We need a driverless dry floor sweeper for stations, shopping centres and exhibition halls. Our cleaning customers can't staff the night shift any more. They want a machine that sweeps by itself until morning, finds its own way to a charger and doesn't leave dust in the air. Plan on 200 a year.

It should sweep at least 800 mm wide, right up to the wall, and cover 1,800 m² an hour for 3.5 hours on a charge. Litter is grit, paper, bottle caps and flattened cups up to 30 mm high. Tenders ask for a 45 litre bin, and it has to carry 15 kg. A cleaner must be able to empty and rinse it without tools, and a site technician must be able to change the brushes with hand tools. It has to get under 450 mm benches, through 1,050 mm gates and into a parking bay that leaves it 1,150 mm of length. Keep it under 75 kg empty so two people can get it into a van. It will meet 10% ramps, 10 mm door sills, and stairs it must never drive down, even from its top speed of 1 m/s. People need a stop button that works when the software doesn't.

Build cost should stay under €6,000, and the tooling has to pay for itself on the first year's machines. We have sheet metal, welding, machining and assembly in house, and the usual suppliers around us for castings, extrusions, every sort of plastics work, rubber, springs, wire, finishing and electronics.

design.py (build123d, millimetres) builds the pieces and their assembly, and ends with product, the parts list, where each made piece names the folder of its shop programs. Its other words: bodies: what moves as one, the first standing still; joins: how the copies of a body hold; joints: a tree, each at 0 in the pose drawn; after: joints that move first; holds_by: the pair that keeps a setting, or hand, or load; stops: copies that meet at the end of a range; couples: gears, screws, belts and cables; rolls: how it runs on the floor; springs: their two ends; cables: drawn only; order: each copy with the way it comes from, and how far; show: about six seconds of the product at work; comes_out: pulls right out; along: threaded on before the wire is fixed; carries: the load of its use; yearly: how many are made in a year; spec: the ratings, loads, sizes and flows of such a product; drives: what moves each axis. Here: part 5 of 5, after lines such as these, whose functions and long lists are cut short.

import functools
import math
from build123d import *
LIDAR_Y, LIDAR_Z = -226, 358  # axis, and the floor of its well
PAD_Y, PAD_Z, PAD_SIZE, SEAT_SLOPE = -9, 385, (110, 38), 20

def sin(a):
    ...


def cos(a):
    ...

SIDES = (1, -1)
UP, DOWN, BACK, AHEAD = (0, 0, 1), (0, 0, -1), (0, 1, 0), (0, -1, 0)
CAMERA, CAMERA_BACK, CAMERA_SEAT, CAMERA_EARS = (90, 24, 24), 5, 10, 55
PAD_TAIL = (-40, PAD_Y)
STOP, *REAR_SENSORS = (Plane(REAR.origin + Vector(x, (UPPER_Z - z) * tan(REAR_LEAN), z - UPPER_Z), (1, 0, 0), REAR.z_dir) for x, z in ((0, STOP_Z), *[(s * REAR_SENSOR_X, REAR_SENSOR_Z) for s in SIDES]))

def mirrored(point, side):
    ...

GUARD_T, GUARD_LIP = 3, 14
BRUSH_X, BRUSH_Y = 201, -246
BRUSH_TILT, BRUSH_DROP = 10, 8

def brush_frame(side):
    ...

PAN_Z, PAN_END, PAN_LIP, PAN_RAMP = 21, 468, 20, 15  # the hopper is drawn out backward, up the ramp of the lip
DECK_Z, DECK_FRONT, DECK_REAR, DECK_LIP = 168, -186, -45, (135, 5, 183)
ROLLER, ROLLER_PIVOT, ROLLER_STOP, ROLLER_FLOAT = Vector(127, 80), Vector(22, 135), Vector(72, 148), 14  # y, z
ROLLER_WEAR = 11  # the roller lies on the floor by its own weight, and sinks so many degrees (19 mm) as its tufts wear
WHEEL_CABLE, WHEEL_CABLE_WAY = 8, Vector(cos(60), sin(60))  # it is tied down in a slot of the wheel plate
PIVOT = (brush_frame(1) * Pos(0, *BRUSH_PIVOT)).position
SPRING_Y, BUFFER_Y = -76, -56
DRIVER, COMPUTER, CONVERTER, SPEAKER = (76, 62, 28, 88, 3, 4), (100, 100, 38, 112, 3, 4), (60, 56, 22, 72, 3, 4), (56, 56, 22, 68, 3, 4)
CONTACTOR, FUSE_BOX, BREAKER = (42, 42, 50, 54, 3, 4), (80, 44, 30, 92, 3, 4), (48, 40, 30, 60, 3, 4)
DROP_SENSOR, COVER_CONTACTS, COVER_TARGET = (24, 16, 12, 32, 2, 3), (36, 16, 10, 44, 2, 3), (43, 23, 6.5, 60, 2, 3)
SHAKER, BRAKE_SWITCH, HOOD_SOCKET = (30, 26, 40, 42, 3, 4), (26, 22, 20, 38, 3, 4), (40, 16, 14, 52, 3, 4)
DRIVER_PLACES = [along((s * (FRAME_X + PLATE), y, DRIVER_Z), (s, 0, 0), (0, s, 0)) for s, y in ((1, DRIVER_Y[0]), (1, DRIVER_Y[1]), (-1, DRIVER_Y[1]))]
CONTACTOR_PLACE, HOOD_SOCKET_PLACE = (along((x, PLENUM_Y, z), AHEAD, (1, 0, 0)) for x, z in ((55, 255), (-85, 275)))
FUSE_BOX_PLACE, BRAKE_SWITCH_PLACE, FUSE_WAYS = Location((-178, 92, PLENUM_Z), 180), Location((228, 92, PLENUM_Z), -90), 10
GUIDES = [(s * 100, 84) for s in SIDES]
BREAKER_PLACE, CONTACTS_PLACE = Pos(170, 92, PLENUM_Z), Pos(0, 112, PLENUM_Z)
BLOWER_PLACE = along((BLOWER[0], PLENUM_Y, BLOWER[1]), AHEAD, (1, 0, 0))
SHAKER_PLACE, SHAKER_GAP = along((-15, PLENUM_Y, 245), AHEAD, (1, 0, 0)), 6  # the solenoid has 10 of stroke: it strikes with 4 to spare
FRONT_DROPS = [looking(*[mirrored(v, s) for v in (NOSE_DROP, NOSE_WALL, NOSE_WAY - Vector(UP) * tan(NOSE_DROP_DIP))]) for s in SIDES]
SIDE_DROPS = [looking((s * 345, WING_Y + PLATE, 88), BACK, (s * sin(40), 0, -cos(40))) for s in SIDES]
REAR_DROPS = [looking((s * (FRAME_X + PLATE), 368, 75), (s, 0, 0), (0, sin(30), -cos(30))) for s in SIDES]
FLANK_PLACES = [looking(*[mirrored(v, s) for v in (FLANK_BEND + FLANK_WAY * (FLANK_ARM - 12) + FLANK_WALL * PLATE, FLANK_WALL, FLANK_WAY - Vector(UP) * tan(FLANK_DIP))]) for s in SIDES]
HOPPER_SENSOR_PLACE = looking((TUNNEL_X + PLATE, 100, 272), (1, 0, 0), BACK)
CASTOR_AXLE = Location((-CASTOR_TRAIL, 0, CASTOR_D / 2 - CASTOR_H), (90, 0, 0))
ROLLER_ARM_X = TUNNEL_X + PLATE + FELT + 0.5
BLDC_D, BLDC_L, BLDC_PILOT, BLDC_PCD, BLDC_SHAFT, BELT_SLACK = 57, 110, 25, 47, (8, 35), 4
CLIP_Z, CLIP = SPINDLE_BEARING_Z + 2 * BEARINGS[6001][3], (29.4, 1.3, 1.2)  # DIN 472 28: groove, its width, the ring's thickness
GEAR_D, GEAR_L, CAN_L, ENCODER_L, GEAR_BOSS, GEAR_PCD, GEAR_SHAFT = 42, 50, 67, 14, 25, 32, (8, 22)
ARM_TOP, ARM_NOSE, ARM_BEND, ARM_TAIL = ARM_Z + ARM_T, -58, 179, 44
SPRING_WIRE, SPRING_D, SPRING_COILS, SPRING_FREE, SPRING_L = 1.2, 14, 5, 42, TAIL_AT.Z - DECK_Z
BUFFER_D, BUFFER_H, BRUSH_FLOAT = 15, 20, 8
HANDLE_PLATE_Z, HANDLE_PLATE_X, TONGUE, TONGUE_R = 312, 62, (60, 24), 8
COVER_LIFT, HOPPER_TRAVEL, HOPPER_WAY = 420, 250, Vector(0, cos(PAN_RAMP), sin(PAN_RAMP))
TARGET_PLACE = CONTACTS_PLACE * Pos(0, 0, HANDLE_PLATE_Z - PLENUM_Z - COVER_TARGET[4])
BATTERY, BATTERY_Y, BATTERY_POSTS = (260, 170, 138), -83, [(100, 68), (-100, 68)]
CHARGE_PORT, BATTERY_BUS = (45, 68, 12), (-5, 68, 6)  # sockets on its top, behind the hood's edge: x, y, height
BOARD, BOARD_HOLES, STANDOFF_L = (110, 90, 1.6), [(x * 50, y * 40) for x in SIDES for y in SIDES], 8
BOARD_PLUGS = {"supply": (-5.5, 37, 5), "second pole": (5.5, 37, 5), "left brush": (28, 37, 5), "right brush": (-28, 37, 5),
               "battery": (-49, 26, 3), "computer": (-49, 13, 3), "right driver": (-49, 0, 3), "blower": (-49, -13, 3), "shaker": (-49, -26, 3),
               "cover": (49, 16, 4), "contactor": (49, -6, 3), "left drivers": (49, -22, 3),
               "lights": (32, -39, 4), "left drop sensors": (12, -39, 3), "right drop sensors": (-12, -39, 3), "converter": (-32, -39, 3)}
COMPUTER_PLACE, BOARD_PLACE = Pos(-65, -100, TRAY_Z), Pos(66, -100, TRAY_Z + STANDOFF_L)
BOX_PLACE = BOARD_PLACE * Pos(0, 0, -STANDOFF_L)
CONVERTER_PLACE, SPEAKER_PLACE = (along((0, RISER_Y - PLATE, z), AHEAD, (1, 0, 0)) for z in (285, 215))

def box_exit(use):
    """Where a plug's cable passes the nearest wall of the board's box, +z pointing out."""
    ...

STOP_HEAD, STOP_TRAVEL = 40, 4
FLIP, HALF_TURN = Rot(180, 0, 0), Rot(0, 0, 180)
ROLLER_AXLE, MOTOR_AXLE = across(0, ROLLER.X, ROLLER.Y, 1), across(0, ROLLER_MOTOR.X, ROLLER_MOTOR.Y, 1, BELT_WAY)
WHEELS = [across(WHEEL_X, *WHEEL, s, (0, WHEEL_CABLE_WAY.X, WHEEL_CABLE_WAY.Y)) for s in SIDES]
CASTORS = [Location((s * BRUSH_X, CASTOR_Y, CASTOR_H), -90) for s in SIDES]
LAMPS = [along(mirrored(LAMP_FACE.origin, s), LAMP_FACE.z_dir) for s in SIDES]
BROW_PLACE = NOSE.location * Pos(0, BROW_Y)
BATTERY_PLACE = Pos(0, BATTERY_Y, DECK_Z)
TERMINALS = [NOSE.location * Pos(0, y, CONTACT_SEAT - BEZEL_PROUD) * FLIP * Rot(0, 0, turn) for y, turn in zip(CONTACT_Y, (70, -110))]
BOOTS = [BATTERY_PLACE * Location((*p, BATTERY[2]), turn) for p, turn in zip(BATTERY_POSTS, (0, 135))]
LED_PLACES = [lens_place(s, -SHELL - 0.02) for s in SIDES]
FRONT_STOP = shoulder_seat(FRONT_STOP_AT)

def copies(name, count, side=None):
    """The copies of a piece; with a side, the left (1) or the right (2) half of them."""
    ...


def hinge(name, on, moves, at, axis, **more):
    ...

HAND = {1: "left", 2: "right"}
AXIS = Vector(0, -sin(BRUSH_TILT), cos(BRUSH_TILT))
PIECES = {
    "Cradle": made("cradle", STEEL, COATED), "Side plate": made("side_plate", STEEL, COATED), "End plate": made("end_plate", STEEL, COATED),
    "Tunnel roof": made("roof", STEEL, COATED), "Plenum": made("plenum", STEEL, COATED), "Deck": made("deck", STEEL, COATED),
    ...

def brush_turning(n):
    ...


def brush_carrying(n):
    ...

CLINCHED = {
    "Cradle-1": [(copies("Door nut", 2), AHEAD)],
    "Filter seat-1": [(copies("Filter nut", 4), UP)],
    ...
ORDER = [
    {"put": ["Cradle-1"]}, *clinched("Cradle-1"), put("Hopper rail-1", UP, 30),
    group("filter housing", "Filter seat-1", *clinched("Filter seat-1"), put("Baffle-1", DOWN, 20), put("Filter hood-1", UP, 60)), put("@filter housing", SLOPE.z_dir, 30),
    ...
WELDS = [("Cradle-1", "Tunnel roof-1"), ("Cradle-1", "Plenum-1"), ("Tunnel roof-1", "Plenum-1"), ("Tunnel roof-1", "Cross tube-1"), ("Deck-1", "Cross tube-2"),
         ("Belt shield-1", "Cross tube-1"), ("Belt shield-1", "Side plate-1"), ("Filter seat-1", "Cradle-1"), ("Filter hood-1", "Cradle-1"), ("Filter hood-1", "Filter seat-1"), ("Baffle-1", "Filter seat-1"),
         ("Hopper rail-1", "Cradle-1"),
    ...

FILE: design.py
# Screws in metal threads are set with thread locker, but for thumb screws and those that have a lock nut; those of brushes, flaps and skirts have a nylon patch, and are used again.
# Locker cracks ABS and PC: the pod posts and the screws of cheeks, handle, guard, lidar, sensors and contacts have a nylon patch too, and go in dry.
PRESSES = [*[pair for n in HAND for pair in (
    (f"Roller pivot bush-{n}", f"Side plate-{n}"), (f"Terminal boot-{n}", "Battery-1"), (f"Roller bearing inner ring-{n}", "Roller shaft-1"), (f"Shaft seal-{n}", f"Spindle housing-{n}"),
    (f"Hood block insert-{n}", f"{HAND[n].title()} hood block-1"), *[(c, f"Brush arm-{n}") for c in copies("Brush pivot bush", 4, n)], *[(c, f"{HAND[n].title()} pod cap-1") for c in copies("Pod insert", 4, n)],
    *[(c, f"{HAND[n].title()} cheek-1") for c in copies("Cheek insert", 8, n)],
    *[(c, f"Spindle-{n}") for c in copies("Spindle bearing inner ring", 4, n)])], *[(c, "Handle-1") for c in copies("Handle insert", 4)],
    *[(f"{name}-{n}", f"Brush arm-{n}") for name in ("Arm nut", "Spring seat nut") for n in HAND], *[(c, sheet) for sheet, lots in CLINCHED.items() for names, _ in lots for c in names]]
SNAPS = [pair for n in HAND for pair in ((f"Circlip-{n}", f"Spindle housing-{n}"), (f"Pivot clip-{n}", f"Pivot pin-{n}"), (f"Grommet-{n}", "Handle plate-1"))]
GLUED = [("Hopper gasket-1", "Cradle-1"), ("Bezel-1", "Hood-1"), ("Camera window-1", "Bezel-1"), ("Keypad-1", "Rear cover-1"),
         *[pair for n in HAND for pair in ((f"Battery pad-{n}", "Electronics tray-1"), (f"{HAND[n].title()} hood block-1", "Hood-1"), (f"Status lens-{n}", "Hood-1"),
                                          (f"{HAND[n].title()} cover block-1", "Rear cover-1"), (f"Roller seal-{n}", f"Roller arm-{n}"), (f"Gap pad-{n}", "Heat bar-1"),
                                          (f"Status LED-{n}", "Hood-1"), (f"{HAND[n].title()} pod shell-1", f"{HAND[n].title()} pod cap-1"))]]


def socket(unit, place, k, count, way=1):
    """Mouth and outward way of a bought unit's socket."""
    return end(place, ((k - (count - 1) / 2) * unit[0] / count, way * (unit[1] / 2 + 4), unit[2] / 3), (0, way, 0))


def end(place, at, way, body="frame"):
    mouth = place * Pos(at)
    return body, mouth.position, (mouth * Pos(way)).position - mouth.position


def from_board(use, colour, finish, *way):
    """From a plug of the board, in a quarter circle out through its notch in the box."""
    x, y, d = BOARD_PLUGS[use]
    plug, notch = (BOARD_PLACE * Pos(x, y, BOARD[2] + 7)).position, end(BOX_PLACE * box_exit(use), (0, 0, 0), UP)
    _, at, out = notch
    bend = at - (out * sin(45) + Vector(UP) * (1 - cos(45))) * (at - plug).dot(out)
    lead = cable(d, colour, notch, finish, *way)
    return {**lead, "through": [["frame", list(plug), list(UP)], ["frame", list(bend), list((out + Vector(UP)).normalized())], *lead["through"]]}


def cable(d, colour, start, finish, *way):
    """From one terminal to another; a point on the way is on the finish's body, unless it names its own."""
    stops = [start[:2], *[(p[0], Vector(p[1:])) if isinstance(p[0], str) else (finish[0], Vector(p)) for p in way], finish[:2]]
    legs = [(b[1] - a[1]).normalized() for a, b in zip(stops, stops[1:])]
    heads = [start[2], *[(a + b).normalized() for a, b in zip(legs, legs[1:])], -finish[2]]
    return {"d": d, "finish": f"{colour} rubber", "through": [[body, [round(v, 2) for v in at], [round(v, 3) for v in head]] for (body, at), head in zip(stops, heads)]}


def twin(d, colour, start, finish, *way):
    """Two single cores side by side, the lead and its return; they part to reach their terminals."""
    centre, across, cores = cable(d, colour, start, finish, *way), Vector(LEFT), ([], [])
    for (body, at, head), half in zip(centre["through"][::-1], (1.25, *[d] * len(way), 2 * d)):
        across = (across - Vector(head) * across.dot(Vector(head))).normalized()
        for core, s in zip(cores, SIDES):
            core.insert(0, [body, [round(v, 2) for v in Vector(at) - across * s * half], head])
    return [{**centre, "through": cores[0]}, {**centre, "finish": "black rubber", "through": cores[1]}]


def fuse(k):
    return socket(FUSE_BOX, FUSE_BOX_PLACE, k, FUSE_WAYS)


def drive(n, k):
    return socket(DRIVER, DRIVER_PLACES[n], k, 4)


def port(k, way=1):
    return socket(COMPUTER, COMPUTER_PLACE, k, 5, way)


def post(n):
    return end(BOOTS[n], (9, 0, 4), LEFT)


def drop(place, k):
    return socket(DROP_SENSOR, place, k, 2)


def on_battery(outlet, aside=0):
    x, y, height = outlet
    return end(BATTERY_PLACE, (x + aside, y, BATTERY[2] + height), UP)


def encoder(side):
    return end(brush_frame(side), (0, GEAR_D / 2 + 2.8, ARM_TOP + GEAR_L + CAN_L + ENCODER_L / 2), DOWN, f"{'left' if side > 0 else 'right'} brush arm")


def target(x, way):
    return end(TARGET_PLACE, (x, way * COVER_TARGET[1] / 2, 0.5), (0, way, 0), "cover")


def rear(n, k):
    return end(REAR_SENSORS[n].location, (4 * k - 2, -7, -14.5), AHEAD, "cover")


def light(k):
    return end(HOOD_SOCKET_PLACE, (7 * k - 10.5, HOOD_SOCKET[1] / 2 + 4, HOOD_SOCKET[2] / 3), BACK)


LEFT, RIGHT = (1, 0, 0), (-1, 0, 0)
# Supply rails
#   25.6 V permanent, 70 A: battery, breaker, fuse box, on 10 mm2. Its fuses feed the converter (5 A), the control board (10 A) and the brake release (3 A); its negative bus is the return of all twin cables.
#   25.6 V switched, 50 A: behind the contactor. Each of the three drivers (15 A) and the blower (5 A) has its own fuse and cable.
#   25.6 V for the coil, 0.3 A, on a self-resetting fuse: from the board's switch out through the cover's spring contacts and the rear stop button, and back to the coil through the front one, whose two contacts are in series.
#   That switch is held on through the rear button's second contact, so that the leaves are dead with the cover off, and either contact alone stops the robot.
#   The board lets the switch go when the coil's current stops, and closes it again only from the keypad, so that twisting either button free doesn't start the robot.
#   25.6 V for the brush motors, 9.2 A at most: through the contactor's second pole to the board's two bridges, which turn them opposite ways, limit each to 4.6 A, and reverse one that jams.
#   All peaks at once: 50 + 9.2 + 1.2 for the rest of the board + 5 for the converter = 66 A.
#   12 V, 8 A: converter to computer, whose ports give lidar and camera 5 V and drive the speaker. The board switches the converter off from the keypad, and at 10% of charge.
#   5 V and 3.3 V, 0.5 A: made on the board, for range sensors, brush encoders, keypad and rear sensors.
# Each hub motor's cable holds its phases, encoder and brake, and the roller motor's its phases and Hall sensors; each ends on its own driver. Drivers and battery gauge hang on the board's CAN bus.
# The release switch, reached with the cover off, feeds both brakes past the contactor, so that the robot can be pushed; the drivers don't start while it is on.
# The blower has its own driver; the board sets and reads its speed, which rises as the filter clogs, and then works the shaker. It stops the blower to do so.
# Drop, flank and hopper sensors hang in two chains, and the rear sensors on the keypad's bus; no answer counts as an edge or an obstacle.
# Any key of the keypad, which lies on top and faces all sides, halts the robot; so does a step in a wheel driver's current, when a cheek meets something.
# The hood's leads are clipped under it and plugged in behind its rear edge once it is on: lights to the hood socket, camera to the computer, charging contacts to the battery's switched port, and the front stop button into the coil's lead at the contactor.
# Ties hold the cables to the frame every 150 and on both sides of each floating joint, and clips hold the cover's leads off the handle plate's edge; they and the plugs on the cables aren't drawn
CABLES = [
    cable(7, "red", post(0), socket(BREAKER, BREAKER_PLACE * HALF_TURN, 0, 2), (144, -11, 309.5), (167, 11, 304)),  # battery plus
    cable(7, "red", socket(BREAKER, BREAKER_PLACE * HALF_TURN, 1, 2), end(CONTACTOR_PLACE, (9, 28, 36), BACK), (140, 38, 315), (77, 25, 308)),  # breaker to contactor
    cable(7, "black", post(1), fuse(6), (-128, 11, 310), (-177, 35, 315)),  # battery minus
    cable(5, "red", end(CONTACTOR_PLACE, (9, 22, 31.5), DOWN), fuse(0), (54, 49, 283), (24, 56, 291), (-121, 36, 310)),  # permanent bus
    cable(7, "red", end(CONTACTOR_PLACE, (-9, 28, 36), BACK), fuse(1), (18, 22, 319), (-126, 28, 315)),  # switched bus
    cable(6, "black", fuse(2), drive(0, 1), (-125, 30, 329), (15, 40, 333), (208, 65, 339), (297, 97, 296)),  # roller driver's supply
    cable(6, "black", fuse(3), drive(1, 1), (-137, 30, 320), (-7, 26, 333), (250, 68, 323), (310, 130, 316), (314, 197, 287)),  # left wheel driver's supply
    cable(6, "black", fuse(9), drive(2, 3), (-232, 40, 315), (-265, 46, 318), (-299, 100, 317), (-311, 175, 291)),  # right wheel driver's supply
    cable(4, "black", fuse(8), end(BLOWER_PLACE, (-32, 0, 46), RIGHT), (-223, 20, 307), (-242, 8, 277), (-236, 12, 250)),  # blower's supply
    cable(4, "black", fuse(7), socket(CONVERTER, CONVERTER_PLACE, 0, 2), (-190, 8, 318), (-161, -84, 336), (-116, -151, 351), (-34, -177, 346)),  # converter's supply
    cable(3.5, "black", socket(CONVERTER, CONVERTER_PLACE, 1, 2), port(3, -1), (1, -184, 339), (-28, -185, 341), (-43, -173, 333)),  # computer's supply
    cable(4, "black", fuse(4), socket(BRAKE_SWITCH, BRAKE_SWITCH_PLACE, 2, 3), (-143, 25, 315), (75, 2, 328), (254, 30, 320), (265, 70, 312)),  # brake release's supply
    cable(3, "yellow", socket(BRAKE_SWITCH, BRAKE_SWITCH_PLACE, 0, 3), drive(1, 2), (288, 110, 308), (316, 165, 298), (316, 218, 286)),  # release of the left brake
    cable(3, "yellow", socket(BRAKE_SWITCH, BRAKE_SWITCH_PLACE, 1, 3), drive(2, 1), (266, 69, 317), (241, 33, 329), (-10, 32, 327), (-208, 64, 324), (-292, 104, 320), (-313, 210, 295)),  # release of the right brake
    cable(WHEEL_CABLE, "orange", end(WHEELS[0], (36, 0, -0.5), LEFT), drive(1, 3), (307.5, 254, 170), (308, 271, 199), (314, 316, 258), (315, 299, 289), (313, 264, 290)),  # left hub motor
    cable(WHEEL_CABLE, "orange", end(WHEELS[1], (36, 0, -0.5), LEFT), drive(2, 0), (-307.5, 254, 170), (-308, 271, 199), (-314, 316, 258), (-315, 299, 289), (-313, 264, 290)),  # right hub motor
    cable(6, "orange", end(MOTOR_AXLE, (-BLDC_D / 2, 0, ROLLER_ARM_X - BLDC_L + 10), RIGHT, "roller arms"), drive(0, 0), (196, -28, 287), (230, -9, 307), (282, 45, 309), (307, 77, 285)),  # roller motor
    from_board("supply", "black", fuse(5), (37, -9, 346), (-146, 23, 319), (-176, 46, 314)),
    from_board("second pole", "red", end(CONTACTOR_PLACE, (21, 0, 36), LEFT), (81, -14, 335), (100, 19, 270)),
    from_board("contactor", "grey", end(CONTACTOR_PLACE, (21, -8, 20), LEFT), (156, -89, 337), (159, -38, 301), (112, 28, 255)),
    cable(3, "yellow", end(FRONT_STOP.location, (0, 4, -34), DOWN), end(CONTACTOR_PLACE, (21, 8, 20), LEFT), (218, -105, 287), (178, -42, 294), (121, 31, 265)),  # front stop button
    from_board("left brush", "black", encoder(1), ("frame", 111, -19, 334), ("frame", 139, -26, 304), ("frame", 170, -102, 241), ("left brush arm", 190, -217, 187),
          ("left brush arm", 204, -245, 202), ("left brush arm", 214, -250, 240)),
    from_board("right brush", "black", encoder(-1), ("frame", 10, -10, 345), ("frame", -100, -13, 325), ("frame", -148, -45, 293), ("frame", -173, -115, 234), ("right brush arm", -182, -203, 186),
          ("right brush arm", -189, -239, 196), ("right brush arm", -198, -253, 250)),
    from_board("computer", "violet", port(4), (-45, -56, 373), (-44, -22, 357), (-30, -25, 335)),
    from_board("battery", "violet", on_battery(BATTERY_BUS), (-10, -62, 347), (-8, -24, 333)),
    from_board("left drivers", "violet", drive(0, 2), (168, -104, 347), (260, 29, 329), (305, 109, 293)),
    cable(3, "violet", drive(0, 3), drive(1, 0), (312, 161, 286), (312, 182, 280)),  # bus on to the left wheel's driver
    from_board("right driver", "violet", drive(2, 2), (-24, -94, 359), (-68, -71, 365), (-234, 60, 327), (-298, 112, 310), (-312, 197, 285)),
    from_board("blower", "grey", end(BLOWER_PLACE, (0, 32, 46), BACK), (-23, -105, 359), (-92, -60, 360), (-167, 0, 319)),
    from_board("shaker", "grey", socket(SHAKER, SHAKER_PLACE, 0, 1), (-10, -114, 348), (-1, -50, 339), (-7, 0, 320), (-14, 41, 285)),
    from_board("converter", "grey", end(CONVERTER_PLACE, (CONVERTER[0] / 2, 18, 9), LEFT), (42, -171, 339), (45, -180, 311)),
    from_board("cover", "grey", end(CONTACTS_PLACE, (0, -COVER_CONTACTS[1] / 2, 2.1), AHEAD), (151, -64, 342), (141, -26, 330), (29, 46, 310), (6, 76, 307.5)),
    from_board("lights", "grey", end(HOOD_SOCKET_PLACE, (0, 0, HOOD_SOCKET[2]), UP), (120, -174, 340), (150, -146, 328), (114, -19, 324), (81, 6, 321), (-69, 17, 280)),
    from_board("left drop sensors", "grey", drop(FRONT_DROPS[0], 0), (73, -182, 336), (38, -243, 231)),
    from_board("right drop sensors", "grey", drop(FRONT_DROPS[1], 1), (43, -187, 334), (-32, -246, 227)),
    cable(3, "grey", drop(FRONT_DROPS[0], 1), drop(HOPPER_SENSOR_PLACE, 1), (48, -221, 224), (161, -163, 252), (275, -70, 268), (268, 50, 278)),  # left chain of range sensors
    cable(3, "grey", drop(HOPPER_SENSOR_PLACE, 0), drop(FLANK_PLACES[0], 0), (275, 50, 268), (312, -20, 270), (315, -55, 200)),
    cable(3, "grey", drop(FLANK_PLACES[0], 1), drop(SIDE_DROPS[0], 0), (318, -40, 160), (326, 25, 130)),
    cable(3, "grey", drop(SIDE_DROPS[0], 1), drop(REAR_DROPS[0], 0), (315, 54, 127), (319, 160, 182), (316, 267, 172), (312, 327, 123)),
    cable(3, "grey", drop(FRONT_DROPS[1], 0), drop(FLANK_PLACES[1], 1), (-47, -221, 225), (-144, -163, 254), (-266, -108, 266), (-306, -78, 262), (-316, -58, 215)),  # right chain of range sensors
    cable(3, "grey", drop(FLANK_PLACES[1], 0), drop(SIDE_DROPS[1], 1), (-318, -40, 160), (-326, 26, 129)),
    cable(3, "grey", drop(SIDE_DROPS[1], 0), drop(REAR_DROPS[1], 1), (-316, 53, 126), (-319, 160, 182), (-316, 267, 172), (-312, 327, 122)),
    *twin(1.2, "red", end(LAMPS[0], (0, 0, -22), DOWN), light(3), (306, 1, 324), (220, 36, 347), (69, 24, 376), (-58, 48, 322)),  # left lamp
    *twin(1.2, "red", end(LAMPS[1], (0, 0, -22), DOWN), light(0), (-314, -10, 320), (-187, 51, 354), (-106, 52, 368)),  # right lamp
    *twin(1, "red", end(LED_PLACES[0], (0, 0, -4), DOWN), light(2), (137, -170, 330), (157, -144, 332), (145, -90, 350), (12, 0, 376), (-71, 49, 312)),  # left status light
    *twin(1, "red", end(LED_PLACES[1], (0, 0, -4), DOWN), light(1), (-120, -164, 337), (-119, -116, 348), (-112, -15, 373), (-90, 45, 369)),  # right status light
    cable(4, "black", end(Pos(0, LIDAR_Y, LIDAR_Z + GUARD_T), (0, 0, -4), DOWN), port(2, -1), (-11, -231, 284), (-31, -220, 270), (-46, -207, 277), (-64, -171, 323)),  # lidar, with a loop to draw out through the hood
    cable(4, "black", end(BROW_PLACE, (-30, 0, -CAMERA_BACK - CAMERA[2]), DOWN), port(0), (-57, -232, 354), (-134, -174, 348), (-154, -43, 346), (-120, -25, 335)),  # camera
    *twin(1.2, "red", end(SPEAKER_PLACE, (-20, 20, 8), (-0.7, 0.7, 0)), port(0, -1), (-87, -186, 307), (-102, -170, 324)),  # speaker
    cable(3, "red", end(TERMINALS[0], (13, 0, 2.6), LEFT), on_battery(CHARGE_PORT, 5), (21, -282, 249), (51, -241, 351), (83, -159, 362), (65, -79, 367), (54, -24, 371)),  # charging contact, plus
    cable(3, "black", end(TERMINALS[1], (13, 0, 2.6), LEFT), on_battery(CHARGE_PORT, -5), (-6, -289, 271), (9, -255, 325), (70, -149, 363), (63, -55, 366), (46, -23, 349)),  # charging contact, minus
    cable(3, "grey", end(Pos(*PAD_TAIL, PAD_Z), (0, 0, -8), DOWN, "cover"), target(-14, -1), (-40, -1, 363), (-36, 40, 346), (-21, 58, 311), (-15, 75, 307.5)),  # keypad
    *twin(1.2, "yellow", end(STOP.location, (0, 0, -34), DOWN, "cover"), target(14, -1), (5, 415, 305), (40, 392, 322), (65, 345, 316), (66, 240, 314.5), (68, 142, 310), (66, 115, 308.5), (55, 90, 307.5),
          (25, 84, 307.5)),
    cable(3, "grey", target(-18, -1), rear(1, 0), (-23, 89, 307.5), (-42, 84, 307), (-56, 92, 307.5), (-66, 118, 308.7), (-68, 145, 310), (-66, 240, 314), (-64.5, 345, 316.5), (-60, 420, 326), (-66, 450, 324), (-80, 457, 298),
          (-125, 463, 246), (-152, 470, 185)),  # rear sensors
    cable(3, "grey", rear(1, 1), rear(0, 0), (-146, 471, 170), (-110, 467, 216), (0, 465.5, 230), (110, 467, 216), (146, 471, 170)),
]

product = {
    "name": "Autonomous floor sweeper",
    "yearly": 200,
    "pieces": PIECES,
    "bodies": {
        "frame": ["Cradle-1"],
        **{f"{HAND[n]} wheel": [f"Hub motor rotor-{n}", f"Tyre-{n}"] for n in HAND},
        **{f"{HAND[n]} castor fork": [f"Castor fork-{n}"] for n in HAND},
        **{f"{HAND[n]} castor wheel": [f"Castor wheel-{n}"] for n in HAND},
        **{f"{HAND[n]} brush arm": brush_carrying(n) for n in HAND},
        **{f"{HAND[n]} brush": brush_turning(n) for n in HAND},
        "roller arms": ["Cross shaft-1", "Roller motor-1", "Belt-1", *copies("Roller motor screw", 4), *copies("Bearing cap screw", 6),
                        *[c for name in ("Roller arm", "Roller seal", "Shoulder screw", "Bearing cap", "Roller bearing outer ring") for c in copies(name, 2)]],
        "roller": ["Roller shaft-1", "Roller key-1", "Roller pulley-1", "Roller pulley washer-1", "Roller pulley screw-1", *copies("Roller brush", 4), *copies("Roller screw", 8), *copies("Roller bearing inner ring", 2)],
        "roller motor shaft": ["Roller motor shaft-1", "Motor pulley-1", "Motor pulley set screw-1"],
        "impeller": ["Blower impeller-1"],
        "shaker": ["Shaker plunger-1", "Shaker rod-1"],
        "hopper": ["Hopper-1"],
        "cover": ["Rear cover-1", "Handle plate-1", "Handle-1", "Left cover block-1", "Right cover block-1", "Contact target-1", "Keypad-1", "Stop button body-1", "Stop button nut-1",
                  *[c for name in ("Grommet", "Rear sensor", "Rear sensor nut") for c in copies(name, 2)], *copies("Handle insert", 4), *copies("Handle screw", 4), *copies("Contact block screw", 4, 2)],
        "stop button": ["Stop button head-1"],
        "front stop button": ["Stop button head-2"],
    },

    "joins": [[a, b, kind] for kind, pairs in (("weld", WELDS), ("press", PRESSES), ("snap", SNAPS), ("glue", GLUED)) for a, b in pairs],
    "joints": [
        *[joint for n, s in zip(HAND, SIDES) for joint in (
            hinge(f"{HAND[n]} wheel", "frame", f"{HAND[n]} wheel", WHEELS[n - 1].position, (1, 0, 0)),
            hinge(f"{HAND[n]} castor swivel", "frame", f"{HAND[n]} castor fork", CASTORS[n - 1].position, UP),
            hinge(f"{HAND[n]} castor roll", f"{HAND[n]} castor fork", f"{HAND[n]} castor wheel", (CASTORS[n - 1] * CASTOR_AXLE).position, (1, 0, 0)),
            hinge(f"{HAND[n]} brush float", "frame", f"{HAND[n]} brush arm", mirrored(PIVOT, s), (-1, 0, 0), range=[-BRUSH_DROP, BRUSH_FLOAT], holds_by="load"),
            hinge(f"{HAND[n]} brush", f"{HAND[n]} brush arm", f"{HAND[n]} brush", (brush_frame(s) * Pos(0, 0, CLIP_Z)).position, AXIS * -s))],
        hinge("roller float", "frame", "roller arms", (0, ROLLER_PIVOT.X, ROLLER_PIVOT.Y), (1, 0, 0), range=[-ROLLER_WEAR, ROLLER_FLOAT], holds_by="load"),
        hinge("roller", "roller arms", "roller", ROLLER_AXLE.position, (-1, 0, 0)),
        hinge("roller motor", "roller arms", "roller motor shaft", (MOTOR_AXLE * Pos(0, 0, ROLLER_ARM_X)).position, (-1, 0, 0)),
        hinge("blower", "frame", "impeller", BLOWER_PLACE.position, AHEAD),  # its top runs toward the scroll's outlet
        {"name": "shaker", "type": "slide", "on": "frame", "moves": "shaker", "at": list(SHAKER_PLACE.position), "axis": list(BACK), "range": [0, SHAKER_GAP]},
        {"name": "cover", "type": "slide", "on": "frame", "moves": "cover", "at": [0, GUIDES[0][1], HANDLE_PLATE_Z], "axis": list(UP), "range": [0, COVER_LIFT], "comes_out": True, "holds_by": ["Grommet-1", "Guide pin-1"]},
        {"name": "hopper", "type": "slide", "on": "frame", "moves": "hopper", "at": [0, 340, PAN_Z], "axis": list(HOPPER_WAY), "range": [0, HOPPER_TRAVEL], "after": {"cover": COVER_LIFT}, "comes_out": True,
         "holds_by": ["Handle plate-1", "Hopper-1"]},
        {"name": "stop button", "type": "slide", "on": "cover", "moves": "stop button", "at": list(STOP.origin), "axis": list(-STOP.z_dir), "range": [0, STOP_TRAVEL]},
        {"name": "front stop button", "type": "slide", "on": "frame", "moves": "front stop button", "at": list(FRONT_STOP.origin), "axis": list(-FRONT_STOP.z_dir), "range": [0, STOP_TRAVEL]},
    ],
    "stops": [*[stop for n in HAND for stop in ({"joint": f"{HAND[n]} brush float", "at": -BRUSH_DROP, "between": [f"Rest screw-{n}", "Deck-1"]},
                                                {"joint": f"{HAND[n]} brush float", "at": BRUSH_FLOAT, "between": [f"Brush arm-{n}", f"Buffer-{n}"]})],
              *[{"joint": "roller float", "at": at, "between": ["Roller arm-1", "Roller stop-1"]} for at in (-ROLLER_WEAR, ROLLER_FLOAT)],
              {"joint": "shaker", "at": SHAKER_GAP, "between": ["Shaker rod-1", "Filter-1"]}, {"joint": "hopper", "at": 0, "between": ["Hopper-1", "Cradle-1"]},
              {"joint": "cover", "at": 0, "between": ["Left cover block-1", "Side plate-1"]}],
    "couples": [{"follows": "roller motor", "drive": "roller", "between": ["Motor pulley-1", "Roller pulley-1"], "belt": "Belt-1"}],
    "springs": [{"copy": f"Brush spring-{n}", "from": ["frame", [s * BRUSH_X, SPRING_Y, DECK_Z]], "to": [f"{HAND[n]} brush arm", [s * BRUSH_X, SPRING_Y, DECK_Z + SPRING_L]]} for n, s in zip(HAND, SIDES)],
    # The peaks are what the drivers' 15 A, and the 4.6 A at which each brush motor's bridge limits, give.
    "drives": [*[drive for n in HAND for drive in (
        {"joint": f"{HAND[n]} wheel", "by": [f"Hub motor stator-{n}", f"Hub motor rotor-{n}"], "rated": 6, "peak": 12.5, "speed": 672, "brake": True},
        {"joint": f"{HAND[n]} brush", "by": [f"Brush gearbox-{n}", f"Brush motor shaft-{n}"], "rated": 2.7, "peak": 4.5, "speed": 660})],
        {"joint": "roller", "by": ["Roller motor-1", "Roller motor shaft-1"], "rated": 2.3, "peak": 4.3, "speed": 3500},
        {"joint": "shaker", "by": ["Shaker body-1", "Shaker plunger-1"], "rated": 12, "peak": 20, "speed": 400},
        {"joint": "blower", "by": ["Blower housing-1", "Blower impeller-1"], "rated": 0.12, "peak": 0.2, "speed": 30000}],
    "rolls": {"along": list(AHEAD), "wheels": [pair for n in HAND for pair in ([f"{HAND[n]} wheel", f"Tyre-{n}"], [f"{HAND[n]} castor roll", f"Castor wheel-{n}"])]},
    "cables": CABLES,
    "order": ORDER,
    "show": [{"move": {"roll": 500, "left brush": 720, "right brush": 720, "roller": 1440, "blower": 2880}, "seconds": 2.5, "steady": True},
             {"move": {"left brush float": BRUSH_FLOAT, "right brush float": BRUSH_FLOAT, "roller float": ROLLER_FLOAT}, "seconds": 0.6},
             {"move": {"left brush float": 0, "right brush float": 0, "roller float": 0}, "seconds": 0.6},
             {"move": {"shaker": SHAKER_GAP}, "seconds": 0.1}, {"move": {"shaker": 0}, "seconds": 0.1},
             {"move": {"cover": COVER_LIFT}, "seconds": 0.8}, {"move": {"hopper": HOPPER_TRAVEL}, "seconds": 0.7}, {"move": {"hopper": 0}, "seconds": 0.6}, {"move": {"cover": 0}, "seconds": 0.7}],
    "carries": [{"on": ["Hopper-1"], "newtons": 150}],
    "spec": {"size": [1005, 935, None], "grams": 60000, "volts": 25.6, "watts": 275, "run_hours": 3.5},
}
